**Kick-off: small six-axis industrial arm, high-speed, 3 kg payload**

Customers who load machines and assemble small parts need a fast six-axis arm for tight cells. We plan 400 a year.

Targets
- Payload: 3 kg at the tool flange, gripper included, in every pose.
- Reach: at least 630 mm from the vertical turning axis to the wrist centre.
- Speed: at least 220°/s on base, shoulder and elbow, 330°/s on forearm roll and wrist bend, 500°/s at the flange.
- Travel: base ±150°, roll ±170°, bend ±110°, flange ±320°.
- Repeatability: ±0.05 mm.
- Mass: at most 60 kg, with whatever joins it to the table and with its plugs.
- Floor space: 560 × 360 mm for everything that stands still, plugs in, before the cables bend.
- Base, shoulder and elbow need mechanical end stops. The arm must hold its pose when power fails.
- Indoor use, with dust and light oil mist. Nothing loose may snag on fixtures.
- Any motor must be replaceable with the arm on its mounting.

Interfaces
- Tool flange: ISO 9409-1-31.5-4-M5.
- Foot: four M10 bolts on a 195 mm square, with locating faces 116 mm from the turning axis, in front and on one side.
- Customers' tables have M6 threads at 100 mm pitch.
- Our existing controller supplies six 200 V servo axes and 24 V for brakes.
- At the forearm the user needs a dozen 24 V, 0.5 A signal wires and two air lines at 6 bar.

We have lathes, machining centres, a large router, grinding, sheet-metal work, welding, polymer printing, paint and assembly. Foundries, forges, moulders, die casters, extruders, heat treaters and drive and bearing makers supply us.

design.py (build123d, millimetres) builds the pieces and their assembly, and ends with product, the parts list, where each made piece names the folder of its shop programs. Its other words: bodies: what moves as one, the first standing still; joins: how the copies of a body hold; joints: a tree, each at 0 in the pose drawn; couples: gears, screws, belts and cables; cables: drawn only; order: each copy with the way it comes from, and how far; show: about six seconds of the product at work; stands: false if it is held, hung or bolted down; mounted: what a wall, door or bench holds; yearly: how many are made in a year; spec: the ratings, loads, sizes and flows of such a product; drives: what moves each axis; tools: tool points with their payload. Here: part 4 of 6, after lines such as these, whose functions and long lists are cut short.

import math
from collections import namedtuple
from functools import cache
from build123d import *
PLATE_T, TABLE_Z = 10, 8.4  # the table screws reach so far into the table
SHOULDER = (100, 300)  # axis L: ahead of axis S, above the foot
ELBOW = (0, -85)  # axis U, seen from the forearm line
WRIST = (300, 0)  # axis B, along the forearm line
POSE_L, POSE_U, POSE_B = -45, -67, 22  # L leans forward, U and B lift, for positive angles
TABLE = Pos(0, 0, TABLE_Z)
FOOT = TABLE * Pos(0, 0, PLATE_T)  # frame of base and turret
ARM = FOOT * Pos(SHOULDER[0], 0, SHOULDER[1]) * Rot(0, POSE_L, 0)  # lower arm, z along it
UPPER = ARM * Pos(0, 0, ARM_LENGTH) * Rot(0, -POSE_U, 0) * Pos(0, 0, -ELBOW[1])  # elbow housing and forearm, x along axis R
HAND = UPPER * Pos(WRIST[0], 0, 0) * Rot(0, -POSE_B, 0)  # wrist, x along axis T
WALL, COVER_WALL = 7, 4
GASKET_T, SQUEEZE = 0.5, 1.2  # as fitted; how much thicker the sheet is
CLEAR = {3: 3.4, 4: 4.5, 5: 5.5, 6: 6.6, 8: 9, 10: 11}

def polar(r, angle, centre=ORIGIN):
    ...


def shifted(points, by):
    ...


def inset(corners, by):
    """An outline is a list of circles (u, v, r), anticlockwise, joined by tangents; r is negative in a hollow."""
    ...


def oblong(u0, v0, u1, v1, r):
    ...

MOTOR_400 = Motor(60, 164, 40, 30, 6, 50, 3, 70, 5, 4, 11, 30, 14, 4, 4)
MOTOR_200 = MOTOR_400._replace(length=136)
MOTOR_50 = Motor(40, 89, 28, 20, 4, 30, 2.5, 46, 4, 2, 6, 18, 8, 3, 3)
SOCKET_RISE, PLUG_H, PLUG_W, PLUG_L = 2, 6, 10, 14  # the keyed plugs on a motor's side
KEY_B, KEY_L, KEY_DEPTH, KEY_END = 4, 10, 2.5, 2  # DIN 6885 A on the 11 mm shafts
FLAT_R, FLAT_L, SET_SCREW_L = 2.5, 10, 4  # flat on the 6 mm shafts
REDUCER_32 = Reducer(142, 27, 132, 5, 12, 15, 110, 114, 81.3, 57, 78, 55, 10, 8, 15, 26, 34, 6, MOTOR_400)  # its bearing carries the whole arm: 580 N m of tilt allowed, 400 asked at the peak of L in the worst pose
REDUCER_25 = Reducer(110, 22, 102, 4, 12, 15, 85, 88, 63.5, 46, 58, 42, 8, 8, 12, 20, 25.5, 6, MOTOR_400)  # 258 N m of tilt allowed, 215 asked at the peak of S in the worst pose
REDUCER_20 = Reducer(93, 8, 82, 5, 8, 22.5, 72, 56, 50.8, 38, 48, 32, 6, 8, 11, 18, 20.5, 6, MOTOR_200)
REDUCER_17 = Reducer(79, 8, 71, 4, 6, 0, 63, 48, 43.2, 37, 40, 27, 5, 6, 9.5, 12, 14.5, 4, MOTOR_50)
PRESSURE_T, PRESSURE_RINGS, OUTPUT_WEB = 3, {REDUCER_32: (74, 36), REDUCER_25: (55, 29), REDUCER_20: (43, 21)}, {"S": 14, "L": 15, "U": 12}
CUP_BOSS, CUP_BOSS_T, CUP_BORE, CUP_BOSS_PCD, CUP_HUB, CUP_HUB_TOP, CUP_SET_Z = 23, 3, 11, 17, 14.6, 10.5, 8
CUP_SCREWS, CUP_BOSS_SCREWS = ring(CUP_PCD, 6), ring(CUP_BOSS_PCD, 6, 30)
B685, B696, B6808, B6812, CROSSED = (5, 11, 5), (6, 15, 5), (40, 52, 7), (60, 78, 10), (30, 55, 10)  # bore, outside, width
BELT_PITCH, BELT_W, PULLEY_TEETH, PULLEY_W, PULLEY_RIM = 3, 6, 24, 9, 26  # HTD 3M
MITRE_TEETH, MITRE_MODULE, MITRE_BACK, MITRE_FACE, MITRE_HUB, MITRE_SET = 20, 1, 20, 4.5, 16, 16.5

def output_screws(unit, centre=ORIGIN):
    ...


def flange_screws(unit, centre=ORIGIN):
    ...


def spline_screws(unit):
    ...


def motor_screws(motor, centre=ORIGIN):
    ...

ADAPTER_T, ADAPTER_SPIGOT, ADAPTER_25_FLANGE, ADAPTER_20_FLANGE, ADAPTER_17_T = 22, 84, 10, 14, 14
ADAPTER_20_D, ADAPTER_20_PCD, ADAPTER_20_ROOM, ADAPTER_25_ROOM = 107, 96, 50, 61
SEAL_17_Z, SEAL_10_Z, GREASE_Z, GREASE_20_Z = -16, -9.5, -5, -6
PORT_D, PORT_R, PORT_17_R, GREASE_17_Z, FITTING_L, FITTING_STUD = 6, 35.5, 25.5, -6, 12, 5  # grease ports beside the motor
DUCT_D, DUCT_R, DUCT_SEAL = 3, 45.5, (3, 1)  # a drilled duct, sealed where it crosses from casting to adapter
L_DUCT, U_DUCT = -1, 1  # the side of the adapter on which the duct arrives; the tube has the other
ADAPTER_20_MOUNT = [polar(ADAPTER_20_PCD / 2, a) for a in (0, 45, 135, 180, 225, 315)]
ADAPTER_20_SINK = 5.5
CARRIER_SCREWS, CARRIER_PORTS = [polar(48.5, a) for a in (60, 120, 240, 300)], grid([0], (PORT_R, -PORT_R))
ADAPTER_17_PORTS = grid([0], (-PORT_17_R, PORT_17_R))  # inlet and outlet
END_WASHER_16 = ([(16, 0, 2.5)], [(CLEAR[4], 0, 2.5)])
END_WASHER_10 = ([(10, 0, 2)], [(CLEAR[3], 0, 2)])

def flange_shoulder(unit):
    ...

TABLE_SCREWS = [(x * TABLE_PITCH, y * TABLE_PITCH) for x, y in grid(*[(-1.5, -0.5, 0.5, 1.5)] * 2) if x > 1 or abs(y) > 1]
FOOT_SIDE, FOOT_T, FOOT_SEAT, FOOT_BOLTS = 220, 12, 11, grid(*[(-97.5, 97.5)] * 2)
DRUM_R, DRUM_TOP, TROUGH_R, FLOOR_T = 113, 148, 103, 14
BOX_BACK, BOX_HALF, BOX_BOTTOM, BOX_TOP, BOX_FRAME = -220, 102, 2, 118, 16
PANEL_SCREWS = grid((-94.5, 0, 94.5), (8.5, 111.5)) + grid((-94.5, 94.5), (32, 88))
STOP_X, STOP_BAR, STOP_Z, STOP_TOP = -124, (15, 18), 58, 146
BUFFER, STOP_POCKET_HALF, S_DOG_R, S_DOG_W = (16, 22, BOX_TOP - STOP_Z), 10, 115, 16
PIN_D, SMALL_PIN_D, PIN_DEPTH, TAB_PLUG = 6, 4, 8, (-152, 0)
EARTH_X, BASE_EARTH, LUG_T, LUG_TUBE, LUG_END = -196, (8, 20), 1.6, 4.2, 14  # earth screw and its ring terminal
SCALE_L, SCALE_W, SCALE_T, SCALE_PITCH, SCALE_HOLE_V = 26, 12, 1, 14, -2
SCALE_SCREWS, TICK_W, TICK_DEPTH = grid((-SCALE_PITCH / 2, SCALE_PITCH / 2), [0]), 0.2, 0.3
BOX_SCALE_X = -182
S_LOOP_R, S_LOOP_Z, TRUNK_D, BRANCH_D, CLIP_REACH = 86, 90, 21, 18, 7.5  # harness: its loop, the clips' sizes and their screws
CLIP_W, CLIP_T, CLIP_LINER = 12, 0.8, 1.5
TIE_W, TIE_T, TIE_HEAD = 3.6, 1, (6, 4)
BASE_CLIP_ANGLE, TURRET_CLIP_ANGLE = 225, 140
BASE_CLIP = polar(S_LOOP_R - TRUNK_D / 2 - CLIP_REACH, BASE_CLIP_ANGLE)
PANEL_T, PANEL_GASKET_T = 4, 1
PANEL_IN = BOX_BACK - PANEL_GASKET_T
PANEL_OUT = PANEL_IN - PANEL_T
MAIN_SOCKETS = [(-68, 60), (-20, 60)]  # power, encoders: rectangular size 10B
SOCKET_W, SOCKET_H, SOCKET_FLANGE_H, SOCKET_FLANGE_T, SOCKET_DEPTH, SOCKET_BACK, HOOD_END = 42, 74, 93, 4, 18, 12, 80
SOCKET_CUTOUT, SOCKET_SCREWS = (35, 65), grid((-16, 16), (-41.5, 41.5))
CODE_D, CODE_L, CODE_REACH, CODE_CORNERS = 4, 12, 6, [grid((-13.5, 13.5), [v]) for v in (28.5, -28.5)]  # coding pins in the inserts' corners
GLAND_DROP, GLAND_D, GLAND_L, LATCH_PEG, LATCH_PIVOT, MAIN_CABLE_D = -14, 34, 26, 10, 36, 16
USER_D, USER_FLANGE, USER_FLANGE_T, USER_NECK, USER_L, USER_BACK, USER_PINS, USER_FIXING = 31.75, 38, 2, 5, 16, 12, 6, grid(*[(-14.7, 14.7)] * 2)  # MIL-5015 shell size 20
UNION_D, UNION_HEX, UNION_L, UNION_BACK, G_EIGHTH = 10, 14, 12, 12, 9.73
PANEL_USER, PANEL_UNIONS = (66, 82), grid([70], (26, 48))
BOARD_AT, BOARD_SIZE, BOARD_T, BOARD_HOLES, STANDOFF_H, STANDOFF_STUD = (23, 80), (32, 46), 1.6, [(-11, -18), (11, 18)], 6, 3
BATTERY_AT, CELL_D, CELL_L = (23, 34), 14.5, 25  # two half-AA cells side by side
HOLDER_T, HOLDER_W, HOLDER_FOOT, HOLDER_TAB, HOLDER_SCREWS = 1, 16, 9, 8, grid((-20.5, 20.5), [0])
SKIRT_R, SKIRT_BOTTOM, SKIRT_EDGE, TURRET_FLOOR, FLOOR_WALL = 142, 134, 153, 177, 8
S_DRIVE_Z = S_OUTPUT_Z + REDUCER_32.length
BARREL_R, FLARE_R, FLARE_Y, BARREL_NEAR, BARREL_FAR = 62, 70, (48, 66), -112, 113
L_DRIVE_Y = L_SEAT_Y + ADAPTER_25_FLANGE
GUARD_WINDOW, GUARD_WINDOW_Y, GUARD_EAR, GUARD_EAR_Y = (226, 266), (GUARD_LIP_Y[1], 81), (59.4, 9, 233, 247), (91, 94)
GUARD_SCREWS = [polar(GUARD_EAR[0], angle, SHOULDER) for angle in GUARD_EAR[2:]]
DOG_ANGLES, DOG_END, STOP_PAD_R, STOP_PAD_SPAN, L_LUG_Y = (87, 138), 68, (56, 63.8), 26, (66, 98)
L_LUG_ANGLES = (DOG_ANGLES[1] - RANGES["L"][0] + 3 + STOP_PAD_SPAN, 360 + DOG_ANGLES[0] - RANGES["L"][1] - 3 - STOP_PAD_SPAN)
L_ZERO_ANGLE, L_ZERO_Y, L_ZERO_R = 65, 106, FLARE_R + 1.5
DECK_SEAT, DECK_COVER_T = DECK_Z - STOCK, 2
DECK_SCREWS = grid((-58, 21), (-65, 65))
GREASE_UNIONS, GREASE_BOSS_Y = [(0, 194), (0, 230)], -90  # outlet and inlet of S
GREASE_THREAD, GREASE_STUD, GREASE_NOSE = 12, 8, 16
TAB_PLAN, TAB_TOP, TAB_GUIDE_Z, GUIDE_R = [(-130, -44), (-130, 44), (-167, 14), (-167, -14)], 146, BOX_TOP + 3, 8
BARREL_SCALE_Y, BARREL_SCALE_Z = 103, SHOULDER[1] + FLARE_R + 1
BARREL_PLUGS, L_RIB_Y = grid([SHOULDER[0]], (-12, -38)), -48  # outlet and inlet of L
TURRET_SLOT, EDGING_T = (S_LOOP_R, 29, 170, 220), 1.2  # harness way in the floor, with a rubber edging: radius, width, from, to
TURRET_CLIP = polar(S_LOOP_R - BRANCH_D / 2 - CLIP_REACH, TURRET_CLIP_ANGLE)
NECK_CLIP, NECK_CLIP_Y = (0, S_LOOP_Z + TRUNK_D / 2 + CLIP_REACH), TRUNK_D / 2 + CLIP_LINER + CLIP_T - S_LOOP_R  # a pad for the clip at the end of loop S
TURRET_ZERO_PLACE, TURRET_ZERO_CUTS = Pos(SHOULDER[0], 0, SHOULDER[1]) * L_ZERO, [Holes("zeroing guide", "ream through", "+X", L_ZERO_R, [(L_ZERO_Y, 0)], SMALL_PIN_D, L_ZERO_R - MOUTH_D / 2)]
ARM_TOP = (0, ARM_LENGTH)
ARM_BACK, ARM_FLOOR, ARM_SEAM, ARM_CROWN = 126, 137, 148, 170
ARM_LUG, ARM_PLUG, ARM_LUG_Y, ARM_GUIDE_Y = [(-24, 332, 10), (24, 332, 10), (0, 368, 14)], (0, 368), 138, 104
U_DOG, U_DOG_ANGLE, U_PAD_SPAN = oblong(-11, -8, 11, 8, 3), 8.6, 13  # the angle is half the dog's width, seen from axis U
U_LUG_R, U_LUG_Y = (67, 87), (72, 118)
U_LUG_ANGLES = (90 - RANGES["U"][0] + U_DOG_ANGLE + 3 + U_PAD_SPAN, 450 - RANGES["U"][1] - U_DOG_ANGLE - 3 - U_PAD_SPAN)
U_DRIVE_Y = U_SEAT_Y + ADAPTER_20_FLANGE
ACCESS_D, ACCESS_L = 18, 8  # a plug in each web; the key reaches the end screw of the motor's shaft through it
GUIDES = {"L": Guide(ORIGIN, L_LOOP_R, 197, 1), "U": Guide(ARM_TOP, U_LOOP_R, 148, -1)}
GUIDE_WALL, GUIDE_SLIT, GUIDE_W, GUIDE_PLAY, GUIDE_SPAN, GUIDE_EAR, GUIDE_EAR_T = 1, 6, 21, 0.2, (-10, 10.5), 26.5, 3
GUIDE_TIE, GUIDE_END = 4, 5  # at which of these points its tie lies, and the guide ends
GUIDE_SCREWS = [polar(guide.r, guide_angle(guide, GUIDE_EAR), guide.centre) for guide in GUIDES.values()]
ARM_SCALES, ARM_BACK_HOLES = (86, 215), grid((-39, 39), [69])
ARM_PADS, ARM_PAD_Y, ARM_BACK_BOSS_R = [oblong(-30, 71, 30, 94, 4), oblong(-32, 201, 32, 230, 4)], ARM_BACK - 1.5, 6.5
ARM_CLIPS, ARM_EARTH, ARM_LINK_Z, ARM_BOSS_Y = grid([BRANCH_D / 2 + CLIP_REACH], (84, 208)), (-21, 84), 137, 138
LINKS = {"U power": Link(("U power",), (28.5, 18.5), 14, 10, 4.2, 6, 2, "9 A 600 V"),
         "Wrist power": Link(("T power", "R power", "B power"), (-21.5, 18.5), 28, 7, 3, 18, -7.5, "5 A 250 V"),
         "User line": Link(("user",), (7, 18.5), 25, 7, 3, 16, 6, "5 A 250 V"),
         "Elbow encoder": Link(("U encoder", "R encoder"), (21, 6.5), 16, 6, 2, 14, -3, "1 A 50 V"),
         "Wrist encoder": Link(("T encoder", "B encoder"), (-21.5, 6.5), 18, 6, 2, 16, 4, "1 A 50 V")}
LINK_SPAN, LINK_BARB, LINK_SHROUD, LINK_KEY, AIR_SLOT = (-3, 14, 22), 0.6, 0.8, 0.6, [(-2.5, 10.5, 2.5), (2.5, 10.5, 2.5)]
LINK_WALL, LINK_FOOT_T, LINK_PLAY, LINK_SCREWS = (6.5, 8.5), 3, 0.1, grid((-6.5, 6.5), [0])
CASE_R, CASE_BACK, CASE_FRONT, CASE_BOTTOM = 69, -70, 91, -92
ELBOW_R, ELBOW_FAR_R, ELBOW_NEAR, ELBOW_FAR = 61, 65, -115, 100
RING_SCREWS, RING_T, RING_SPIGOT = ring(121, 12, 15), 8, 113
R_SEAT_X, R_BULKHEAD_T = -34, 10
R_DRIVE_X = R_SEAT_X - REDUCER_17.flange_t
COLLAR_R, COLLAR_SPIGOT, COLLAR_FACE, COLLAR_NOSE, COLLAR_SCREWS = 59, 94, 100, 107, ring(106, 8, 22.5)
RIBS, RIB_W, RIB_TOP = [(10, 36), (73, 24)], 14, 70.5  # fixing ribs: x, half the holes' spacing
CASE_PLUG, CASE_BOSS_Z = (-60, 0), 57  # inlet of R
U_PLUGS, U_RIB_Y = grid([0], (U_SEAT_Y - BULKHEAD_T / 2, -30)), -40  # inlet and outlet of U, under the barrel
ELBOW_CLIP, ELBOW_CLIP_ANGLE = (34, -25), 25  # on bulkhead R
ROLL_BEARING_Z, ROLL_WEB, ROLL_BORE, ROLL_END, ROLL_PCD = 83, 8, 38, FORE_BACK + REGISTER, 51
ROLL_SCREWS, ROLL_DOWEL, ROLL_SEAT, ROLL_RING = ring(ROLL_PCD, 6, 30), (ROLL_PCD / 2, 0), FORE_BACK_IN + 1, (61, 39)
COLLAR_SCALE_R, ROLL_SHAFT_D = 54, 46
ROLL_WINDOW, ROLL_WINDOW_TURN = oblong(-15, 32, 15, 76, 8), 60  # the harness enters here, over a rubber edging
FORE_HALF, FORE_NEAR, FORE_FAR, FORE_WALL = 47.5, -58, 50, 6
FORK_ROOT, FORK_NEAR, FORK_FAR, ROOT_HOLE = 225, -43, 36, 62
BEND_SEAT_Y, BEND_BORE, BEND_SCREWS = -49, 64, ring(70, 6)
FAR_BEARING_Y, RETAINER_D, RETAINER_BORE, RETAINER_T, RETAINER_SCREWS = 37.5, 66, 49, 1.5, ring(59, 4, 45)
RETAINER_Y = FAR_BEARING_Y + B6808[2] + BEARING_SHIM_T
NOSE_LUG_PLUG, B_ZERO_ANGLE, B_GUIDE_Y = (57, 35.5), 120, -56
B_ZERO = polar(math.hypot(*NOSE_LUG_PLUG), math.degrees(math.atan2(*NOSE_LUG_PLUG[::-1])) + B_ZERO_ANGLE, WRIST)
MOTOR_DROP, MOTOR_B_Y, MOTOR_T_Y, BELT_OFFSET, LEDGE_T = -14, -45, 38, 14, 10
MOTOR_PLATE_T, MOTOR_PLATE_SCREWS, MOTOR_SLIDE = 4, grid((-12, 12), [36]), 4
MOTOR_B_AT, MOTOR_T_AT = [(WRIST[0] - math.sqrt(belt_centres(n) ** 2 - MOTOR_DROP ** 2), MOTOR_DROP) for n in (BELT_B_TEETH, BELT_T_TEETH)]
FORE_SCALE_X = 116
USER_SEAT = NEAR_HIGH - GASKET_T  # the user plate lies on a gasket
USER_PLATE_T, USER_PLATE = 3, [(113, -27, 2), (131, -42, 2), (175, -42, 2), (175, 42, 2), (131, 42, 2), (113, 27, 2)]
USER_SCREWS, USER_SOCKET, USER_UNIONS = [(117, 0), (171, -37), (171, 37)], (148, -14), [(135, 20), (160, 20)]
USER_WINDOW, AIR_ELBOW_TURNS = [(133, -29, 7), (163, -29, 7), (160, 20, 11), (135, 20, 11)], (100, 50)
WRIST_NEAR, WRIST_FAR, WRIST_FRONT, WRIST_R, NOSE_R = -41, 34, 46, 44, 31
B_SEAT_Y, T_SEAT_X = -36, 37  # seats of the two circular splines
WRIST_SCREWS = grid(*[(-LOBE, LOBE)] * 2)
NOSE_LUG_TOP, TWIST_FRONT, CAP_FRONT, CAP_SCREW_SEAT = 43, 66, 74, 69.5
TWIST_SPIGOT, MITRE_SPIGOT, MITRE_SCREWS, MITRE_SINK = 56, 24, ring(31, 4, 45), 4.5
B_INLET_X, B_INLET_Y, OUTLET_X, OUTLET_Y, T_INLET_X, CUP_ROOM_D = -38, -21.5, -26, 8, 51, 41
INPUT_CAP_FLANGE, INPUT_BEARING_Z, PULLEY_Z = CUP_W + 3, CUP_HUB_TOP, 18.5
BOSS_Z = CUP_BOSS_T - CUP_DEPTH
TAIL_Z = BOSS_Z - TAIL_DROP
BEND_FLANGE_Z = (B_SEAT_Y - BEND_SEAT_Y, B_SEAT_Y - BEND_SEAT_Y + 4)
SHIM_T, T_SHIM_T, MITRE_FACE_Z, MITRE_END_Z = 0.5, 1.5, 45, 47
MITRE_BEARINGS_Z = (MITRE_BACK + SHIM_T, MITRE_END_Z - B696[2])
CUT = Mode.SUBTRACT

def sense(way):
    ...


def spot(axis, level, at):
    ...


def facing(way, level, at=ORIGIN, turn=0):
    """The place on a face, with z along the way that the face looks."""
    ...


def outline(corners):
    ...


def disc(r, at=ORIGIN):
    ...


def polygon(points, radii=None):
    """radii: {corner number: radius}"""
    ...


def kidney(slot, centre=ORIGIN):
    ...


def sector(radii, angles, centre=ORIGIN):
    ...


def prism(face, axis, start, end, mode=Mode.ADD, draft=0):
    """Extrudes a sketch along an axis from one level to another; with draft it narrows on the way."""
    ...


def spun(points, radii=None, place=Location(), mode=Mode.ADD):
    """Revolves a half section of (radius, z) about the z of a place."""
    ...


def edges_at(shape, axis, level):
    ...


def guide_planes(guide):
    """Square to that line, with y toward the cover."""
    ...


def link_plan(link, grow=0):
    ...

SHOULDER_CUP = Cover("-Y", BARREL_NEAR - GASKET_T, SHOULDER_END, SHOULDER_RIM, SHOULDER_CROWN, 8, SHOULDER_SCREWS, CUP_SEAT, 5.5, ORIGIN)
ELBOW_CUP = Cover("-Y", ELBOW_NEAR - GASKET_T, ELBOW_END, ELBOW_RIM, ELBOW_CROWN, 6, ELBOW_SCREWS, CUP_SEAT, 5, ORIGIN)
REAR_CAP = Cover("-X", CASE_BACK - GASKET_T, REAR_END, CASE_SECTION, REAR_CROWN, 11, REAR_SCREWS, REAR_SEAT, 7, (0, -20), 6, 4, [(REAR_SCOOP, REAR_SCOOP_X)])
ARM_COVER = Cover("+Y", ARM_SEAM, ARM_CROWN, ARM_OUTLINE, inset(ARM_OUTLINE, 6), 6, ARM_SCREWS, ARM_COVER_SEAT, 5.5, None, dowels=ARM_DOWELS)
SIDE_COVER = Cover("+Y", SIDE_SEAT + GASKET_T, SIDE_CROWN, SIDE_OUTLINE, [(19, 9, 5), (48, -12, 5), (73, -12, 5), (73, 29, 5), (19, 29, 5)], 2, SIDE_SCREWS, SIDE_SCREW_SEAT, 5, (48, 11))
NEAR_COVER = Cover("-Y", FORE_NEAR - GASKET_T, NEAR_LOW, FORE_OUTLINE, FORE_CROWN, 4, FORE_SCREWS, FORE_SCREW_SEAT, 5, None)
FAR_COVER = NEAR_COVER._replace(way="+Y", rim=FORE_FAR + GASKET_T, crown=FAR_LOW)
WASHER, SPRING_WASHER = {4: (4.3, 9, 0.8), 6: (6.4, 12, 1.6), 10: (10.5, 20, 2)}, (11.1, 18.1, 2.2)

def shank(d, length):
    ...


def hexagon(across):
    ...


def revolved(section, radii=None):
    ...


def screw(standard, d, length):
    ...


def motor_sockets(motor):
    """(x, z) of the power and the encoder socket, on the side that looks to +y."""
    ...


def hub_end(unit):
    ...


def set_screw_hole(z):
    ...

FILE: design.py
@cache
def mitre_gear():
    """The apex of the pitch cone is the origin."""
    r = MITRE_TEETH * MITRE_MODULE / 2
    cone, involute = r * math.sqrt(2), lambda a: math.tan(a) - a
    base, toe, m = cone * math.cos(math.radians(20)), 1 - MITRE_FACE / cone, MITRE_MODULE / math.sqrt(2)
    flank = []
    for height in (-1.25, -0.8, -0.3, 0.3, 1.2):
        a = (math.pi * MITRE_MODULE / 4 + 0.04) / cone - involute(math.radians(20)) + involute(math.acos(min(base / (cone + height), 1)))
        flank.append(((cone + height) * math.sin(a), (cone + height) * math.cos(a) - cone))
    gap = flank + [(-u, v) for u, v in flank[::-1]]
    sections = [Plane((r * k, 0, r * k), (0, -1, 0), (1, 0, 1)) * polygon([(u * k, v * k) for u, v in gap]) for k in (toe - 0.05, 1.05)]
    with BuildPart() as gear:
        spun([(0, (r + 1.6 * m) * toe), ((r - 1.6 * m) * toe, (r + 1.6 * m) * toe), ((r + m) * toe, (r - m) * toe), (r + m, r - m), (MITRE_HUB / 2, 2 * r - MITRE_HUB / 2), (MITRE_HUB / 2, MITRE_BACK), (0, MITRE_BACK)])
        cutter = loft(sections, ruled=True, mode=Mode.PRIVATE)
        with PolarLocations(0, MITRE_TEETH):
            add(cutter, mode=CUT)
        Hole(B696[0] / 2 + 0.01)
        set_screw_hole(MITRE_SET)
    return gear.part


# ================================================================ Connectors and fittings; z = 0 is the panel, +z the outside
def socket_plan(w=SOCKET_W, h=SOCKET_H, r=4):
    return outline(oblong(-w / 2, -h / 2, w / 2, h / 2, r))


def code_holes(start, end):
    for at in sum(CODE_CORNERS, []):
        prism(disc(CODE_D / 2, at), "Z", start, end, CUT)


@cache
def main_socket():
    with BuildPart() as socket:
        prism(socket_plan(h=SOCKET_FLANGE_H, r=3), "Z", 0, SOCKET_FLANGE_T)
        prism(socket_plan(), "Z", SOCKET_FLANGE_T, SOCKET_DEPTH)
        prism(socket_plan(SOCKET_CUTOUT[0] - 1, SOCKET_CUTOUT[1] - 1, 2), "Z", -SOCKET_BACK, 0)
        prism(disc(4, (0, LATCH_PEG)), "X", -SOCKET_W / 2 - 2.5, SOCKET_W / 2 + 2.5)
        with Locations(*SOCKET_SCREWS):
            Hole(CLEAR[4] / 2)
        code_holes(SOCKET_DEPTH, SOCKET_DEPTH + CODE_REACH - CODE_L)
    return socket.part


@cache
def main_seal():
    with BuildPart() as seal:
        prism(socket_plan(SOCKET_W + 0.6, SOCKET_H + 0.6), "Z", 0, 2)
        code_holes(0, 2)
    return seal.part


@cache
def main_hood():
    half, start = SOCKET_H / 2, SOCKET_DEPTH + 2
    with BuildPart() as hood:
        prism(polygon([(-half, start), (half, start), (half, HOOD_END - 22), (GLAND_DROP + GLAND_D / 2 + 4, HOOD_END), (-half, HOOD_END)], {2: 12, 3: 6, 4: 4}), "X", -SOCKET_W / 2, SOCKET_W / 2)
        fillet(hood.edges().filter_by(lambda e: abs(e.center().X) > 1 and e.center().Z > start + 1), 3)
        prism(disc(4, (0, LATCH_PIVOT)), "X", -SOCKET_W / 2 - 2.5, SOCKET_W / 2 + 2.5)
        code_holes(start, start + CODE_L - CODE_REACH)
    return hood.part


@cache
def main_latch():
    """The lever turns on the hood and hooks over the pegs of the socket."""
    grip, inner = (GLAND_DROP + GLAND_D / 2 + 14, HOOD_END + 2), SOCKET_W / 2 + 0.3
    with BuildSketch() as cheek:
        add(outline([(0, LATCH_PIVOT, 9), (*grip, 4.5)]))
        add(outline([(0, LATCH_PEG + 1, 8.5), (14, LATCH_PEG + 10, 5), (0, LATCH_PIVOT, 8)]))
        with Locations((0, LATCH_PEG), (0, LATCH_PIVOT)):
            Circle(4.05, mode=CUT)
    with BuildPart() as latch:
        for side in (-1, 1):
            prism(cheek.face(), "X", side * inner, side * (inner + 1.5))
        prism(disc(4, grip), "X", -inner, inner)
    return latch.part


@cache
def main_gland():
    with BuildPart() as gland:
        prism(hexagon(GLAND_D), "Z", 0, 5)
        prism(disc(GLAND_D / 2 - 2), "Z", 5, 12)
        prism(hexagon(GLAND_D), "Z", 12, GLAND_L - 5)
        spun([(0, GLAND_L - 5), (GLAND_D / 2, GLAND_L - 5), (GLAND_D / 2 - 4, GLAND_L), (0, GLAND_L)])
        prism(disc(MAIN_CABLE_D / 2), "Z", 4, GLAND_L, CUT)
    return gland.part


@cache
def main_cable_end():
    return revolved([(0, 4), (MAIN_CABLE_D / 2, 4), (MAIN_CABLE_D / 2, GLAND_L + 14), (0, GLAND_L + 14)])


@cache
def user_socket():
    """Its flange lies behind the panel."""
    half = USER_FLANGE / 2
    with BuildPart() as socket:
        prism(outline(oblong(-half, -half, half, half, 4)), "Z", -USER_FLANGE_T, 0)
        prism(disc(USER_D / 2), "Z", -USER_BACK, USER_L)
        prism(disc(USER_D / 2 - 2), "Z", USER_NECK, USER_L, CUT)
        prism(disc(USER_D / 2 - 2), "Z", -USER_PINS, -USER_BACK, CUT)  # room of the solder cups
        with Locations(*USER_FIXING):
            Hole(CLEAR[3] / 2)
    return socket.part


@cache
def user_cap():
    r = USER_FLANGE / 2
    return revolved([(USER_D / 2, USER_NECK), (r, USER_NECK), (r, USER_L + 3), (r / 2, USER_L + 4.5), (0, USER_L + 5), (0, USER_L), (USER_D / 2, USER_L)], {2: 3})


@cache
def air_union():
    with BuildPart() as union:
        prism(hexagon(UNION_HEX), "Z", 0, UNION_L)
        prism(disc(UNION_D / 2), "Z", -UNION_BACK, 0)
        prism(disc(G_EIGHTH / 2), "Z", UNION_L - 8, UNION_L, CUT)
        Hole(2)
    return union.part


@cache
def union_nut():
    with BuildPart() as nut:
        prism(hexagon(16), "Z", 0, 5)
        Hole(UNION_D / 2)
    return nut.part


@cache
def elbow_stud():
    with BuildPart() as stud:
        prism(hexagon(13), "Z", 0, 5)
        prism(disc(G_EIGHTH / 2), "Z", -6, 0)
        prism(disc(3.5), "Z", 5, 8)
        Hole(2)
    return stud.part


@cache
def elbow_body():
    with BuildPart() as body:
        spun([(0, 5), (5, 5), (5, 18), (0, 18)], {2: 3})
        spun([(0, 0), (4.8, 0), (5.5, 6), (5.5, 18), (4, 18), (4, 19), (6, 19), (6, 21), (3, 21), (3, 6), (2, 6), (2, 1), (0, 1)], place=facing("+X", 0, (0, 12.5)))
        prism(disc(3.5), "Z", 5, 8, CUT)
        prism(disc(1.9), "Z", 5, 12.5, CUT)
        prism(disc(1.8, (0, 12.5)), "X", 0, 8, CUT)
    return body.part


@cache
def grease_union():
    with BuildPart() as union:
        prism(hexagon(19), "Z", 0, 7)
        spun([(0, -GREASE_STUD), (GREASE_THREAD / 2, -GREASE_STUD), (GREASE_THREAD / 2, 3), (8, 3), (8, GREASE_NOSE - 1), (7, GREASE_NOSE), (0, GREASE_NOSE)])
        prism(disc(4), "Z", GREASE_NOSE - 9, GREASE_NOSE, CUT)
        Hole(2)
    return union.part


@cache
def tube_fitting():
    with BuildPart() as fitting:
        prism(hexagon(8), "Z", 0, 5)
        spun([*shank(PORT_D, FITTING_STUD), (3.9, 0), (3.9, FITTING_L - 2), (3, FITTING_L - 2), (3, FITTING_L - 1), (3.9, FITTING_L - 1), (3.9, FITTING_L), (0, FITTING_L)])
        prism(disc(2), "Z", 1, FITTING_L, CUT)
        prism(hexagon(2.5), "Z", -FITTING_STUD, 1, CUT)  # the key goes in through the tube's mouth
    return fitting.part


@cache
def slotted_plug(d):
    r = d + 1.5
    with BuildPart() as plug:
        spun([*shank(d, d - 1), (r, 0), (r, 2), (r - 1, 3), (0, 3)])
        with Locations(Pos(0, 0, 3) * Rot(0, 0, 60)):
            Box(2 * r, 1.2, 3, mode=CUT)
    return plug.part


@cache
def grease_plug():
    with BuildPart() as plug:
        spun([*shank(6, 5), (6, 0), (6, 1.5), (5.5, 2), (0, 2)])
        prism(hexagon(3), "Z", -1, 2, CUT)
    return plug.part


@cache
def access_plug():
    with BuildPart() as plug:
        spun([*shank(ACCESS_D, ACCESS_L), (0, 0)])
        prism(hexagon(8), "Z", -ACCESS_L / 2, 0, CUT)
    return plug.part


@cache
def blanking_plug():
    r = SMALL_PIN_D / 2
    return revolved([(0, -5), (r - 0.4, -5), (r + 0.1, -4), (r + 0.1, 0), (r + 2, 0), (r + 1.5, 1.2), (0, 1.2)])


@cache
def stop_buffer():
    with BuildPart() as buffer:
        Box(*BUFFER, align=(Align.CENTER, Align.MIN, Align.MIN))
    return buffer.part


@cache
def stop_pad():
    with BuildPart() as pad:
        prism(sector(STOP_PAD_R, (0, STOP_PAD_SPAN)), "Y", *L_LUG_Y)
    return pad.part


@cache
def elbow_pad():
    with BuildPart() as piece:
        prism(sector(U_LUG_R, (0, U_PAD_SPAN)), "Y", ARM_GUIDE_Y, U_LUG_Y[1])
    return piece.part


def window_edging():
    with BuildPart() as edging:
        spun([(ROLL_BORE / 2 - 0.6, 0), (ROLL_SHAFT_D / 2 + 0.6, 0), (ROLL_SHAFT_D / 2 + 0.6, ROLL_END), (ROLL_BORE / 2 - 0.6, ROLL_END)])
        prism(outline(ROLL_WINDOW), "X", 0, ROLL_SHAFT_D, Mode.INTERSECT)
        prism(outline(inset(ROLL_WINDOW, EDGING_T)), "X", 0, ROLL_SHAFT_D, CUT)
    return edging.part


def floor_edging():
    radius, width, *angles = TURRET_SLOT
    levels = TURRET_FLOOR - FLOOR_WALL - 0.6, TURRET_FLOOR + 0.6
    with BuildPart() as edging:
        prism(kidney(TURRET_SLOT), "Z", *levels)
        prism(kidney((radius, width - 2 * EDGING_T, *angles)), "Z", *levels, CUT)
    return edging.part


@cache
def cable_tie(d):
    """Drawn tight and cut off; its head looks to +y."""
    with BuildPart() as tie:
        prism(disc(d / 2 + TIE_T), "Z", -TIE_W / 2, TIE_W / 2)
        prism(disc(d / 2), "Z", -TIE_W / 2, TIE_W / 2, CUT)
        with Locations((0, d / 2 + TIE_T / 2)):
            Box(*TIE_HEAD, TIE_HEAD[0], align=(Align.CENTER, Align.MIN, Align.CENTER))
    return tie.part


@cache
def ring_terminal():
    with BuildPart() as lug:
        prism(outline([(0, 0, 4), (6, 0, LUG_TUBE / 2 - 0.1)]), "Z", 0, LUG_T)
        prism(disc(LUG_TUBE / 2, (0, LUG_TUBE / 2)), "X", LUG_END / 2 - 1, LUG_END)
        prism(disc(1.3, (0, LUG_TUBE / 2)), "X", LUG_END / 2, LUG_END, CUT)
        Hole(WASHER[4][0] / 2)
    return lug.part


def root_cap():
    """Soft, so that it fills a hole that is only cored; it ends inside the wall, and leaves motor B free to slide."""
    r, end = ROOT_HOLE / 2, 1.5 - WALL
    return revolved([(0, -1.5), (r - 4, -1.5), (r - 3, end), (r - 0.5, end), (r + 0.4, end + 1.5), (r + 0.4, 0), (r + 3, 0), (r + 2.4, 1.5), (0, 1.5)])


def tie_mount():
    with BuildPart() as mount:
        prism(outline(oblong(-10.5, -7.5, 10.5, 7.5, 2)), "Z", 0, 10)
        prism(polygon([(-5.5, 2.5), (5.5, 2.5), (5.5, 10), (-5.5, 10)]), "Y", -8, 8, CUT)
        prism(polygon([(-4.5, 2.5), (4.5, 2.5), (4.5, 6), (-4.5, 6)]), "X", -11, 11, CUT)
        Hole(CLEAR[4] / 2)
    return mount.part


def battery_pack():
    with BuildPart() as pack:
        prism(outline([(u * CELL_D / 2, CELL_D / 2, CELL_D / 2) for u in (-1, 1)]), "Y", -CELL_L / 2, CELL_L / 2)
        fillet(edges_at(pack, "Y", -CELL_L / 2) + edges_at(pack, "Y", CELL_L / 2), 1.2)
    return pack.part


@cache
def standoff():
    with BuildPart() as post:
        prism(hexagon(5.5), "Z", 0, STANDOFF_H)
        prism(disc(1.5), "Z", -STANDOFF_STUD, 0)
        prism(disc(1.5), "Z", 1, STANDOFF_H, CUT)
    return post.part


def clip_axis(d):
    """The screw of a P-clip is its origin; the harness runs along y through this (x, z)."""
    return -d / 2 - CLIP_REACH, d / 2 + CLIP_LINER + CLIP_T


@cache
def clip_band(d):
    x, z = clip_axis(d)
    with BuildPart() as band:
        prism(disc(z, (x, z)), "Y", -CLIP_W / 2, CLIP_W / 2)
        prism(polygon([(x + 1, -CLIP_W / 2), (6, -CLIP_W / 2), (6, CLIP_W / 2), (x + 1, CLIP_W / 2)], {1: 4, 2: 4}), "Z", 0, 2 * CLIP_T)
        prism(disc(z - CLIP_T, (x, z)), "Y", -CLIP_W / 2, CLIP_W / 2, CUT)
        Hole(2.65)
    return band.part


@cache
def clip_liner(d):
    with BuildPart() as liner:
        prism(disc(d / 2 + CLIP_LINER, clip_axis(d)), "Y", -CLIP_W / 2, CLIP_W / 2)
        prism(disc(d / 2, clip_axis(d)), "Y", -CLIP_W / 2, CLIP_W / 2, CUT)
    return liner.part


def link_coding(link, play):
    """The pins, and the key rib on one long wall."""
    wall = link.h / 2 - LINK_SHROUD
    with BuildSketch() as coding:
        with GridLocations(link.pitch, link.pitch, link.poles // 2, 2):
            Rectangle(link.pitch / 4 + 2 * play, link.pitch / 4 + 2 * play)
        with Locations((link.key, wall)):
            Rectangle(LINK_KEY + 2 * play, 2 * (LINK_KEY + play))
    return coding.faces()


def link_socket(link):
    """Its collar lies before the holder's wall, and the barbs on its shroud behind."""
    (back, mouth, _), (near, far), half = LINK_SPAN, LINK_WALL, link.h / 2
    with BuildPart() as socket:
        prism(outline(link_plan(link)), "Y", back, mouth)
        prism(outline(oblong(-link.w / 2, -half - 0.8, link.w / 2, half + 0.8, 1)), "Y", near - 1.5, near)
        for side in (-1, 1):
            prism(polygon([(far, side * half), (far, side * (half + LINK_BARB)), (far + 3, side * half)]), "X", -3, 3)
        prism(outline(link_plan(link, -LINK_SHROUD)), "Y", near - 1.5, mouth, CUT)
        for face in link_coding(link, 0):
            prism(face, "Y", near - 1.5, mouth - 2)
    return socket.part


def link_plug(link):
    floor = LINK_WALL[0] - 1.5
    with BuildPart() as plug:
        prism(outline(link_plan(link)), "Y", *LINK_SPAN[1:])
        prism(outline(link_plan(link, -LINK_SHROUD - LINK_PLAY)), "Y", floor, LINK_SPAN[1])
        for face in link_coding(link, LINK_PLAY / 2):
            prism(face, "Y", floor, LINK_SPAN[1] - 1, CUT)
    return plug.part


# ================================================================ Places
def seats(frame, way, level, points, turn=0):
    return [frame * facing(way, level, at, turn) for at in points]


def up(frame, z, turn=0):
    return frame * Pos(0, 0, z) * Rot(0, 0, turn)


def along(frame, local=(0, 0, 1)):
    """A direction of a frame, in the product's axes."""
    return [round(v, 6) + 0 for v in (frame * Pos(*local)).position - frame.position]


def where(frame, local=(0, 0, 0)):
    return [round(v, 4) + 0 for v in (frame * Pos(*local)).position]


# seat and output: frames of the reducer's two sides; turn: where the motor's plugs look
Drive = namedtuple("Drive", "seat output unit turn")
DRIVES = {"S": Drive(FOOT * facing("-Z", S_DRIVE_Z), FOOT * facing("-Z", S_DRIVE_Z), REDUCER_32, 90),
          "L": Drive(FOOT * facing("+Y", L_DRIVE_Y, SHOULDER), ARM * facing("+Y", L_DRIVE_Y), REDUCER_25, 90),
          "U": Drive(UPPER * facing("+Y", U_DRIVE_Y, ELBOW), ARM * facing("+Y", U_DRIVE_Y, ARM_TOP), REDUCER_20, 180),
          "R": Drive(UPPER * facing("+X", R_DRIVE_X), UPPER * facing("+X", R_DRIVE_X), REDUCER_17, 0)}
SEAT = {axis: drive.seat for axis, drive in DRIVES.items()}
OUTPUT = {axis: drive.output for axis, drive in DRIVES.items()}
MOTOR_OF = {"S": MOTOR_400, "L": MOTOR_400, "U": MOTOR_200, "R": MOTOR_50, "B": MOTOR_50, "T": MOTOR_50}

ROLL = UPPER * facing("+X", 0)
NOSE = HAND * facing("+X", 0)
BEND, BEND_OUTPUT = UPPER * facing("-Y", B_SEAT_Y, WRIST), HAND * facing("-Y", B_SEAT_Y)
TWIST = HAND * facing("-X", T_SEAT_X)
MITRE = HAND * facing("+Y", 0)
PANEL = FOOT * facing("+X", PANEL_OUT)  # z looks into the base
HALF_TOOTH = 180 / PULLEY_TEETH
BELT_B_TURN, BELT_T_TURN = [s * math.degrees(math.atan2(at[1], at[0] - WRIST[0])) for s, at in ((1, MOTOR_B_AT), (-1, MOTOR_T_AT))]
BELT_B = UPPER * facing("-Y", MOTOR_B_Y - BELT_OFFSET, WRIST, BELT_B_TURN)
BELT_T = UPPER * facing("+Y", MOTOR_T_Y + BELT_OFFSET, WRIST, BELT_T_TURN)
B_INPUT = up(BEND, 0, BELT_B_TURN + HALF_TOOTH)
MITRE_INPUT = UPPER * facing("+Y", 0, WRIST, BELT_T_TURN + HALF_TOOTH)
T_GEAR_TURN = -180 / MITRE_TEETH - (BELT_T_TURN + HALF_TOOTH + POSE_B)
T_INPUT = up(TWIST, 0, -T_GEAR_TURN)

STATOR = {axis: up(drive.seat, -ADAPTER_17_T if axis == "R" else -ADAPTER_T, drive.turn) for axis, drive in DRIVES.items()}
STATOR |= {"B": UPPER * facing("-Y", MOTOR_B_Y, MOTOR_B_AT), "T": UPPER * facing("+Y", MOTOR_T_Y, MOTOR_T_AT, 180)}
ROTOR = {axis: up(STATOR[axis], 0, -drive.turn) for axis, drive in DRIVES.items()}
ROTOR |= {"B": up(STATOR["B"], 0, BELT_B_TURN + HALF_TOOTH), "T": up(STATOR["T"], 0, 180 + BELT_T_TURN)}
PLUGS = {axis: seats(STATOR[axis], "+Y", motor.side / 2 + SOCKET_RISE, motor_sockets(motor)) for axis, motor in MOTOR_OF.items()}
KEY_Z = MOTOR_400.shaft_l - KEY_END - KEY_L / 2
KEYS = [ROTOR[axis] * facing("+X", MOTOR_400.shaft / 2 - KEY_DEPTH, (0, KEY_Z), 90) for axis in "SLU"]
PULLEYS = [up(ROTOR["B"], BELT_OFFSET - PULLEY_W / 2), up(ROTOR["T"], BELT_OFFSET - PULLEY_W / 2), up(B_INPUT, PULLEY_Z), up(MITRE_INPUT, MOTOR_T_Y + BELT_OFFSET - PULLEY_W / 2)]
GEARS = [MITRE_INPUT, up(NOSE, 0, T_GEAR_TURN)]
INPUT_BEARINGS = [up(BEND, INPUT_BEARING_Z), up(TWIST, INPUT_BEARING_Z), *[up(MITRE, z) for z in MITRE_BEARINGS_Z]]
TAIL_BEARINGS = [up(frame, TAIL_Z - B685[2]) for frame in (BEND, TWIST)]
LARGE_BEARINGS = [up(ROLL, ROLL_BEARING_Z), HAND * facing("+Y", WRIST_NEAR)]

MAINS = seats(FOOT, "-X", PANEL_OUT, MAIN_SOCKETS, 180)
USERS = [FOOT * facing("-X", PANEL_IN, PANEL_USER), UPPER * facing("-Y", USER_SEAT, USER_SOCKET)]
UNIONS = seats(FOOT, "-X", PANEL_OUT, PANEL_UNIONS) + seats(UPPER, "-Y", USER_SEAT - USER_PLATE_T, USER_UNIONS)
UNION_NUTS = seats(FOOT, "+X", PANEL_IN, PANEL_UNIONS) + seats(UPPER, "+Y", USER_SEAT, USER_UNIONS)
AIR_ELBOWS = [up(union, UNION_L, turn) for union, turn in zip(UNIONS[2:], AIR_ELBOW_TURNS)]
BOARD = PANEL * Pos(*BOARD_AT, PANEL_T + STANDOFF_H)
BATTERY = PANEL * Pos(*BATTERY_AT, PANEL_T)
SCALES = [FOOT * facing("+Z", BOX_TOP, (BOX_SCALE_X, 0), -90), FOOT * facing("-X", TAB_PLAN[2][0], (0, TAB_TOP - 4)), FOOT * facing("+Z", BARREL_SCALE_Z, (SHOULDER[0], BARREL_SCALE_Y)),
          ARM * facing("-Y", ARM_PAD_Y, (0, ARM_SCALES[0]), 180), ARM * facing("-Y", ARM_PAD_Y, (0, ARM_SCALES[1])), UPPER * facing("+Z", FORE_HALF, (FORE_SCALE_X, 0), 90),
          ROLL * facing("+Z", COLLAR_FACE, (0, COLLAR_SCALE_R), 180)]
TRUNK_CLIPS = [FOOT * facing("+Z", FLOOR_T, BASE_CLIP, BASE_CLIP_ANGLE + 180), FOOT * facing("-Y", NECK_CLIP_Y, NECK_CLIP, 90)]
BRANCH_CLIPS = [*seats(ARM, "+Y", ARM_BOSS_Y, ARM_CLIPS), UPPER * facing("+X", R_SEAT_X + R_BULKHEAD_T, ELBOW_CLIP, ELBOW_CLIP_ANGLE + 180), FOOT * facing("+Z", TURRET_FLOOR, TURRET_CLIP, TURRET_CLIP_ANGLE + 180)]
GUIDE_TIES = [ARM * guide_planes(guide)[GUIDE_TIE].location for guide in GUIDES.values()]
EARTHS = [FOOT * facing("-X", EARTH_X, BASE_EARTH, 180), ARM * facing("+Y", ARM_BOSS_Y, ARM_EARTH, 90)]
LINK = ARM * facing("+Y", ARM_BOSS_Y, (0, ARM_LINK_Z), 180)
LINK_SEATS = {name: LINK * Pos(link.at[0], 0, link.at[1]) for name, link in LINKS.items()}
TIE_MOUNT = UPPER * facing("+Z", RIB_TOP, (RIBS[0][0], RIBS[0][1]))
CUP_L, CUP_U = FOOT * Pos(SHOULDER[0], 0, SHOULDER[1]), UPPER * Pos(ELBOW[0], 0, ELBOW[1])
STOP_BUFFERS = [FOOT * Pos(STOP_X, 0, STOP_Z) * Rot(0, 0, turn) * Pos(0, STOP_BAR[1] / 2, 0) for turn in (0, 180)]
STOP_PADS = [CUP_L * Rot(0, -start, 0) for start in (L_LUG_ANGLES[0] - STOP_PAD_SPAN, L_LUG_ANGLES[1])]
ELBOW_PADS = [CUP_U * Rot(0, -start, 0) for start in (U_LUG_ANGLES[0] - U_PAD_SPAN, U_LUG_ANGLES[1])]
# Each socket has two coding pins at one end and its hood two at the other, the other way round on the second connector: crossed, pin meets pin.
CODE_PINS = [main * Pos(*at, z) for k, main in enumerate(MAINS) for corners, z in ((CODE_CORNERS[k], SOCKET_DEPTH + CODE_REACH - CODE_L), (CODE_CORNERS[1 - k], SOCKET_DEPTH + 2 - CODE_REACH)) for at in corners]
PRESSURE = {axis: up(OUTPUT[axis], DRIVES[axis].unit.length + web) for axis, web in OUTPUT_WEB.items()}
GREASE_ENDS = seats(FOOT, "-Y", GREASE_BOSS_Y, GREASE_UNIONS)
# Fittings: the two of S on its carrier; then for L, U and R the one on the adapter and the one in the casting
FITTINGS = [*seats(SEAT["S"], "-Z", -ADAPTER_T, CARRIER_PORTS, 90),
            SEAT["L"] * facing("-Z", -ADAPTER_T, (0, -L_DUCT * PORT_R), 90), FOOT * facing("-Y", L_RIB_Y, polar(DUCT_R, 90, SHOULDER), 90),
            SEAT["U"] * facing("-Z", -ADAPTER_T, (0, -U_DUCT * PORT_R), 90), UPPER * facing("-Y", U_RIB_Y, polar(DUCT_R, 270, ELBOW), 90),
            SEAT["R"] * facing("-Z", -ADAPTER_17_T, ADAPTER_17_PORTS[0], 90), UPPER * facing("-Z", CASE_BOSS_Z, CASE_PLUG)]
DUCT_SEALS = [SEAT[axis] * Pos(0, side * DUCT_R, 0.375 * DUCT_SEAL[1] - flange) for axis, side, flange in (("L", L_DUCT, ADAPTER_25_FLANGE), ("U", U_DUCT, ADAPTER_20_FLANGE))]
GREASE_PLUGS = [FOOT * facing("+Z", SHOULDER[1] + BARREL_R - 1, BARREL_PLUGS[0]), UPPER * facing("+Z", CASE_R - 1, CASE_PLUG), *seats(UPPER, "-Z", ELBOW[1] - ELBOW_R + 1, U_PLUGS)]
ZERO_PLUGS = [FOOT * facing("+Z", TAB_TOP, TAB_PLUG), ARM * facing("+Y", ARM_LUG_Y, ARM_PLUG)]
BLANKING_PLUGS = [FOOT * TURRET_ZERO_PLACE * facing("+X", L_ZERO_R, (L_ZERO_Y, 0)), UPPER * facing("-Y", B_GUIDE_Y, B_ZERO)]
PLATE_WASHERS = [p for axis in "BT" for p in seats(STATOR[axis], "+Z", MOTOR_PLATE_T, MOTOR_PLATE_SCREWS)]

# ---------------------------------------------------------------- Screws
CREAM, BLACK, ZINC, YELLOW = "#e6e0cc paint", "blackened steel", "zinc steel", "yellow zinc steel"
CAP, PAN, SET = "ISO4762", "ISO7045", "ISO4026"
Screws = namedtuple("Screws", "standard d length finish body places")


def cover_seats(frame, cover):
    return seats(frame, cover.way, cover.rim + sense(cover.way) * cover.seat, cover.screws)


def motor_seats(axis):
    return seats(STATOR[axis], "-Z", -MOTOR_OF[axis].flange, motor_screws(MOTOR_OF[axis]))


def flange_seats(axis):
    return seats(SEAT[axis], "+Z", DRIVES[axis].unit.flange_t, flange_screws(DRIVES[axis].unit))


def output_seats(axis):
    return seats(PRESSURE[axis], "+Z", PRESSURE_T, output_screws(DRIVES[axis].unit))


def spline_seats(axis):
    unit = DRIVES[axis].unit
    return seats(OUTPUT[axis], "+Z", flange_shoulder(unit) - unit.screw, spline_screws(unit))


def port_seats(axis):
    """These only close the outer ends of the drilled ways."""
    outside, level = {"L": (REDUCER_25.od, GREASE_Z), "U": (ADAPTER_20_D, GREASE_20_Z), "R": (REDUCER_17.od, GREASE_17_Z)}[axis]
    return [SEAT[axis] * facing(way, sense(way) * (outside / 2 - 0.8), (0, level)) for way in ("+Y", "-Y")]

def scale_seats(*numbers):
    return [p for k in numbers for p in seats(SCALES[k], "+Z", SCALE_T, SCALE_SCREWS)]


def set_seat(frame, z):
    return [frame * facing("+X", FLAT_R + SET_SCREW_L, (0, z))]


SCREWS = {
    "Table screw": Screws(CAP, 6, 20, ZINC, "base", seats(TABLE, "+Z", PLATE_T + WASHER[6][2], TABLE_SCREWS)),
    "Foot bolt": Screws(CAP, 10, 25, ZINC, "base", seats(FOOT, "+Z", FOOT_SEAT + WASHER[10][2] + SPRING_WASHER[2], FOOT_BOLTS)),
    "Panel screw": Screws(PAN, 4, 12, YELLOW, "base", seats(FOOT, "-X", PANEL_OUT, PANEL_SCREWS)),
    "Main socket screw": Screws(PAN, 4, 8, ZINC, "base", [p for main in MAINS for p in seats(main, "+Z", SOCKET_FLANGE_T, SOCKET_SCREWS)]),
    "Panel socket screw": Screws(PAN, 3, 5, ZINC, "base", seats(USERS[0], "-Z", -USER_FLANGE_T, USER_FIXING)),
    "Board screw": Screws(PAN, 3, 5, ZINC, "base", seats(BOARD, "+Z", BOARD_T, BOARD_HOLES)),
    "Battery holder screw": Screws(PAN, 3, 4, ZINC, "base", seats(BATTERY, "+Z", HOLDER_T, HOLDER_SCREWS)),
    "Base scale screw": Screws(PAN, 3, 5, YELLOW, "base", scale_seats(0)),
    "Base clip screw": Screws(CAP, 5, 8, ZINC, "base", [up(TRUNK_CLIPS[0], 2 * CLIP_T)]),
    "Base earth screw": Screws(CAP, 4, 8, ZINC, "base", [up(EARTHS[0], LUG_T)]),
    "S output screw": Screws(CAP, 10, 30, BLACK, "base", output_seats("S")),
    "S spline screw": Screws(CAP, 5, 30, BLACK, "base", spline_seats("S")),
    "S reducer screw": Screws(CAP, 5, 50, BLACK, "turret", flange_seats("S")),
    "Carrier screw": Screws(CAP, 5, 16, BLACK, "turret", seats(SEAT["S"], "-Z", -ADAPTER_T, CARRIER_SCREWS)),
    "L reducer screw": Screws(CAP, 4, 40, BLACK, "turret", flange_seats("L")),
    "S motor screw": Screws(CAP, 5, 16, BLACK, "turret", motor_seats("S")),
    "L motor screw": Screws(CAP, 5, 16, BLACK, "turret", motor_seats("L")),
    "L port plug": Screws(SET, 5, 5, BLACK, "turret", port_seats("L")),
    "Inlet plug": Screws(SET, 8, 8, CREAM, "turret", [up(union, GREASE_NOSE) for union in GREASE_ENDS]),
    "Barrel screw": Screws(CAP, 6, 6, CREAM, "turret", seats(FOOT, "+Z", SHOULDER[1] + BARREL_R - 1, BARREL_PLUGS[1:])),
    "Shoulder cup screw": Screws(CAP, 4, 16, CREAM, "turret", cover_seats(CUP_L, SHOULDER_CUP)),
    "Turret cover screw": Screws(CAP, 4, 10, CREAM, "turret", seats(FOOT, "+Z", DECK_SEAT + GASKET_T + DECK_COVER_T, DECK_SCREWS)),
    "Turret scale screw": Screws(PAN, 3, 5, YELLOW, "turret", scale_seats(1, 2)),
    "Neck clip screw": Screws(CAP, 5, 8, ZINC, "turret", [up(TRUNK_CLIPS[1], 2 * CLIP_T)]),
    "Turret clip screw": Screws(CAP, 5, 8, ZINC, "turret", [up(BRANCH_CLIPS[3], 2 * CLIP_T)]),
    "Guard screw": Screws(CAP, 4, 10, ZINC, "turret", seats(FOOT, "+Y", GUARD_EAR_Y[1], GUARD_SCREWS)),
    "L output screw": Screws(CAP, 8, 30, BLACK, "lower arm", output_seats("L")),
    "L spline screw": Screws(CAP, 4, 20, BLACK, "lower arm", spline_seats("L")),
    "U output screw": Screws(CAP, 6, 25, BLACK, "lower arm", output_seats("U")),
    "Arm cover screw": Screws(CAP, 4, 20, CREAM, "lower arm", cover_seats(ARM, ARM_COVER)),
    "Arm scale screw": Screws(PAN, 3, 5, YELLOW, "lower arm", scale_seats(3, 4)),
    "Arm clip screw": Screws(CAP, 5, 8, ZINC, "lower arm", [up(clip, 2 * CLIP_T) for clip in BRANCH_CLIPS[:2]]),
    "Guide screw": Screws(CAP, 4, 10, ZINC, "lower arm", seats(ARM, "+Y", ARM_FLOOR + GUIDE_EAR_T, GUIDE_SCREWS)),
    "Arm earth screw": Screws(CAP, 4, 8, ZINC, "lower arm", [up(EARTHS[1], LUG_T)]),
    "Harness socket screw": Screws(CAP, 4, 10, ZINC, "lower arm", seats(LINK, "+Z", LINK_FOOT_T, LINK_SCREWS)),
    "U adapter screw": Screws(CAP, 5, 20, BLACK, "elbow", seats(SEAT["U"], "+Z", -ADAPTER_20_SINK, ADAPTER_20_MOUNT)),
    "U reducer screw": Screws(CAP, 5, 16, BLACK, "elbow", flange_seats("U")),
    "U motor screw": Screws(CAP, 5, 16, BLACK, "elbow", motor_seats("U")),
    "U port plug": Screws(SET, 5, 5, BLACK, "elbow", port_seats("U")),
    "R reducer screw": Screws(CAP, 4, 30, BLACK, "elbow", seats(SEAT["R"], "-Z", -ADAPTER_17_T, flange_screws(REDUCER_17))),
    "R motor screw": Screws(CAP, 4, 10, BLACK, "elbow", motor_seats("R")),
    "R port plug": Screws(SET, 5, 5, BLACK, "elbow", port_seats("R")),
    "R outlet plug": Screws(SET, PORT_D, 5, BLACK, "elbow", seats(SEAT["R"], "-Z", -ADAPTER_17_T, ADAPTER_17_PORTS[1:])),
    "Collar scale screw": Screws(PAN, 3, 5, YELLOW, "elbow", scale_seats(6)),
    "Ring screw": Screws(CAP, 4, 16, CREAM, "elbow", seats(CUP_U, "+Y", ELBOW_FAR + RING_T, RING_SCREWS)),
    "Collar screw": Screws(CAP, 4, 16, CREAM, "elbow", seats(ROLL, "+Z", COLLAR_FACE, COLLAR_SCREWS)),
    "Elbow cup screw": Screws(CAP, 4, 16, CREAM, "elbow", cover_seats(CUP_U, ELBOW_CUP)),
    "Rear cap screw": Screws(CAP, 4, 12, CREAM, "elbow", cover_seats(UPPER, REAR_CAP)),
    "Side cover screw": Screws(CAP, 4, 12, CREAM, "elbow", cover_seats(UPPER, SIDE_COVER)),
    "Elbow clip screw": Screws(CAP, 5, 8, ZINC, "elbow", [up(BRANCH_CLIPS[2], 2 * CLIP_T)]),
    "Tie mount screw": Screws(PAN, 4, 8, BLACK, "elbow", [up(TIE_MOUNT, 2.5)]),
    "R output screw": Screws(CAP, 5, 16, BLACK, "forearm", seats(OUTPUT["R"], "+Z", REDUCER_17.length + ROLL_WEB, output_screws(REDUCER_17))),
    "Forearm screw": Screws(CAP, 5, 20, BLACK, "forearm", seats(ROLL, "+Z", ROLL_SEAT + PRESSURE_T, ROLL_SCREWS)),
    "Bend housing screw": Screws(CAP, 3, 10, BLACK, "forearm", seats(BEND, "+Z", BEND_FLANGE_Z[1], BEND_SCREWS)),
    "B spline screw": Screws(CAP, 3, 14, BLACK, "forearm", seats(BEND, "+Z", INPUT_CAP_FLANGE, CUP_SCREWS)),
    "Retainer screw": Screws(PAN, 3, 6, ZINC, "forearm", seats(UPPER, "+Y", RETAINER_Y + RETAINER_T, shifted(RETAINER_SCREWS, WRIST))),
    "B motor screw": Screws(CAP, 4, 8, BLACK, "forearm", motor_seats("B")),
    "T motor screw": Screws(CAP, 4, 8, BLACK, "forearm", motor_seats("T")),
    "B plate screw": Screws(CAP, 4, 12, BLACK, "forearm", [up(p, WASHER[4][2]) for p in PLATE_WASHERS[:2]]),
    "T plate screw": Screws(CAP, 4, 12, BLACK, "forearm", [up(p, WASHER[4][2]) for p in PLATE_WASHERS[2:]]),
    "Near cover screw": Screws(CAP, 4, 12, CREAM, "forearm", cover_seats(UPPER, NEAR_COVER)),
    "Far cover screw": Screws(CAP, 4, 12, CREAM, "forearm", cover_seats(UPPER, FAR_COVER)),
    "User plate screw": Screws(PAN, 4, 8, CREAM, "forearm", seats(UPPER, "-Y", USER_SEAT - USER_PLATE_T, USER_SCREWS)),
    "User socket screw": Screws(PAN, 3, 5, CREAM, "forearm", seats(USERS[1], "-Z", -USER_FLANGE_T, USER_FIXING)),
    "Forearm scale screw": Screws(PAN, 3, 5, YELLOW, "forearm", scale_seats(5)),
    "B flexspline screw": Screws(CAP, 4, 8, BLACK, "wrist", seats(BEND_OUTPUT, "+Z", BOSS_Z, CUP_BOSS_SCREWS)),
    "Wrist grease plug": Screws(SET, PORT_D, 6, CREAM, "wrist", [HAND * facing("-X", B_INLET_X, (B_INLET_Y, 0)), HAND * facing("-X", OUTLET_X + 0.5, (OUTLET_Y, 0)), NOSE * facing("-Y", -NOSE_R, (0, T_INLET_X))]),
    "Mitre housing screw": Screws(CAP, 3, 12, BLACK, "wrist", seats(MITRE, "+Z", MITRE_FACE_Z - MITRE_SINK, MITRE_SCREWS)),
    "T spline screw": Screws(CAP, 3, 14, BLACK, "wrist", seats(TWIST, "+Z", INPUT_CAP_FLANGE, CUP_SCREWS)),
    "Wrist screw": Screws(CAP, 4, 30, CREAM, "wrist", seats(NOSE, "+Z", CAP_SCREW_SEAT, WRIST_SCREWS)),
    "T flexspline screw": Screws(CAP, 4, 12, BLACK, "flange", seats(TWIST, "+Z", BOSS_Z, CUP_BOSS_SCREWS)),
    **{f"{axis} end screw": Screws(CAP, 4, 12, BLACK, f"{axis} rotor", [up(SEAT[axis], hub_end(DRIVES[axis].unit) + END_WASHER_16[0][0][2])]) for axis in "SLU"},
    "R end screw": Screws(CAP, 3, 8, BLACK, "R rotor", [up(SEAT["R"], hub_end(REDUCER_17) + END_WASHER_10[0][0][2])]),
    "B motor pulley screw": Screws(SET, 3, SET_SCREW_L, BLACK, "B rotor", set_seat(PULLEYS[0], PULLEY_W / 2)),
    "T motor pulley screw": Screws(SET, 3, SET_SCREW_L, BLACK, "T rotor", set_seat(PULLEYS[1], PULLEY_W / 2)),
    "B input pulley screw": Screws(SET, 3, SET_SCREW_L, BLACK, "B input", set_seat(PULLEYS[2], PULLEY_W / 2)),
    "Mitre pulley screw": Screws(SET, 3, SET_SCREW_L, BLACK, "mitre input", set_seat(PULLEYS[3], PULLEY_W / 2)),
    "B hub screw": Screws(SET, 3, SET_SCREW_L, BLACK, "B input", set_seat(B_INPUT, CUP_SET_Z)),
    "T hub screw": Screws(SET, 3, SET_SCREW_L, BLACK, "T input", set_seat(T_INPUT, CUP_SET_Z)),
    "Mitre gear screw": Screws(SET, 3, SET_SCREW_L, BLACK, "mitre input", set_seat(GEARS[0], MITRE_SET)),
    "T gear screw": Screws(SET, 3, SET_SCREW_L, BLACK, "T input", set_seat(GEARS[1], MITRE_SET)),
}


def screws(name):
    kind = SCREWS[name]
    return [place * screw(kind.standard, kind.d, kind.length) for place in kind.places]


# ================================================================ Harness
TUBE_D, WIRE_D, EARTH_D, EARTH_COLOUR = 4, 1.2, 2.6, "#7fb030 plastic"
# As inside such arms, a lead is a twisted bunch of thin-walled ETFE flexing wires, without a jacket; the list of rails gives their sections.
LEADS = {"user": 5.5, "air A": TUBE_D, "air B": TUBE_D, "B power": 4.5, "B encoder": 4, "T power": 4.5, "T encoder": 4, "U power": 5.5, "U encoder": 4, "R power": 4.5, "R encoder": 4,
         "earth": 2, "S power": 5.5, "S encoder": 4, "L power": 5.5, "L encoder": 4}
# Lanes in the bundle: all sixteen leads go through axis S, twelve through L, eleven through U, seven through R.
# The leads are drawn bare; a greased braided sleeve holds them together, takes the rubbing and fills the clips
TRUNK = dict(zip(LEADS, [(6.1, -4.2), (1.3, 3.2), (-2.8, 2.7), (2.3, -7.6), (1.4, -3.1), (-1.9, 7.7), (2.5, 7.8), (-6.8, -3.1), (-5.8, 5.8), (-7.7, 1.9), (3.9, 0.1), (0.6, 0.1),
                        (-2.7, -6.9), (-2.3, -1.3), (5.9, 4.5), (8.2, 0.2)]))
BRANCH = dict(zip(LEADS, [(5, -2.5), (2.1, 1.6), (-2, 1.5), (1.4, -6.1), (0.2, -2), (-0.5, 6.3), (3.7, 5.4), (-4.2, -4), (-4.6, 4.7), (-6.2, 0.7), (6.2, 2.1), (-2, -7.4)]))
TWIG = dict(zip(LEADS, [(3.9, -1), (-0.8, -0.1), (-4.5, 1.6), (0.3, -4.5), (-3.8, -3), (-1.3, 4.4), (3, 3.7)]))
LOWER_TWIST, UPPER_TWIST = 15, 125  # how each half of the harness is turned as it is laid in


def run(body, frame, *points):
    return [(body, Vector(where(frame, tuple(p)))) for p in points]


def coil(axis, centre, *rows):
    """Points round an axis, each (radius, angle, level)."""
    return [spot(axis, level, polar(r, angle, centre)) for r, angle, level in rows]


def rolling_loop(bodies, frame, axis, centre, r, angles, levels):
    """The harness runs round the axis, doubles back in a bend that rolls along as the joint turns, and returns at another level."""
    (start, turn, end), half = angles, (levels[1] - levels[0]) / 2
    degrees_a_mm = math.copysign(math.degrees(1 / r), turn - start)

    def station(body, angle, t):
        """t runs from 0 to pi through the bend."""
        at = (r, angle + degrees_a_mm * abs(half) * math.sin(t), levels[0] + half * (1 - math.cos(t)))
        on = (r, at[1] + degrees_a_mm * 0.1 * math.cos(t), at[2] + math.copysign(0.1, half) * math.sin(t))
        (_, point), (_, ahead) = run(body, frame, *coil(axis, centre, at, on))
        return body, point, (ahead - point).normalized()

    steps = lambda a, b: [a + (b - a) * k / n for n in [math.ceil(abs(b - a) / 30)] for k in range(n + 1)]
    return ([station(bodies[0], a, 0) for a in steps(start, turn)] + [station(bodies[k > 2], turn, k * math.pi / 4) for k in (1, 2, 3)]
            + [station(bodies[1], a, math.pi) for a in steps(turn, end)])
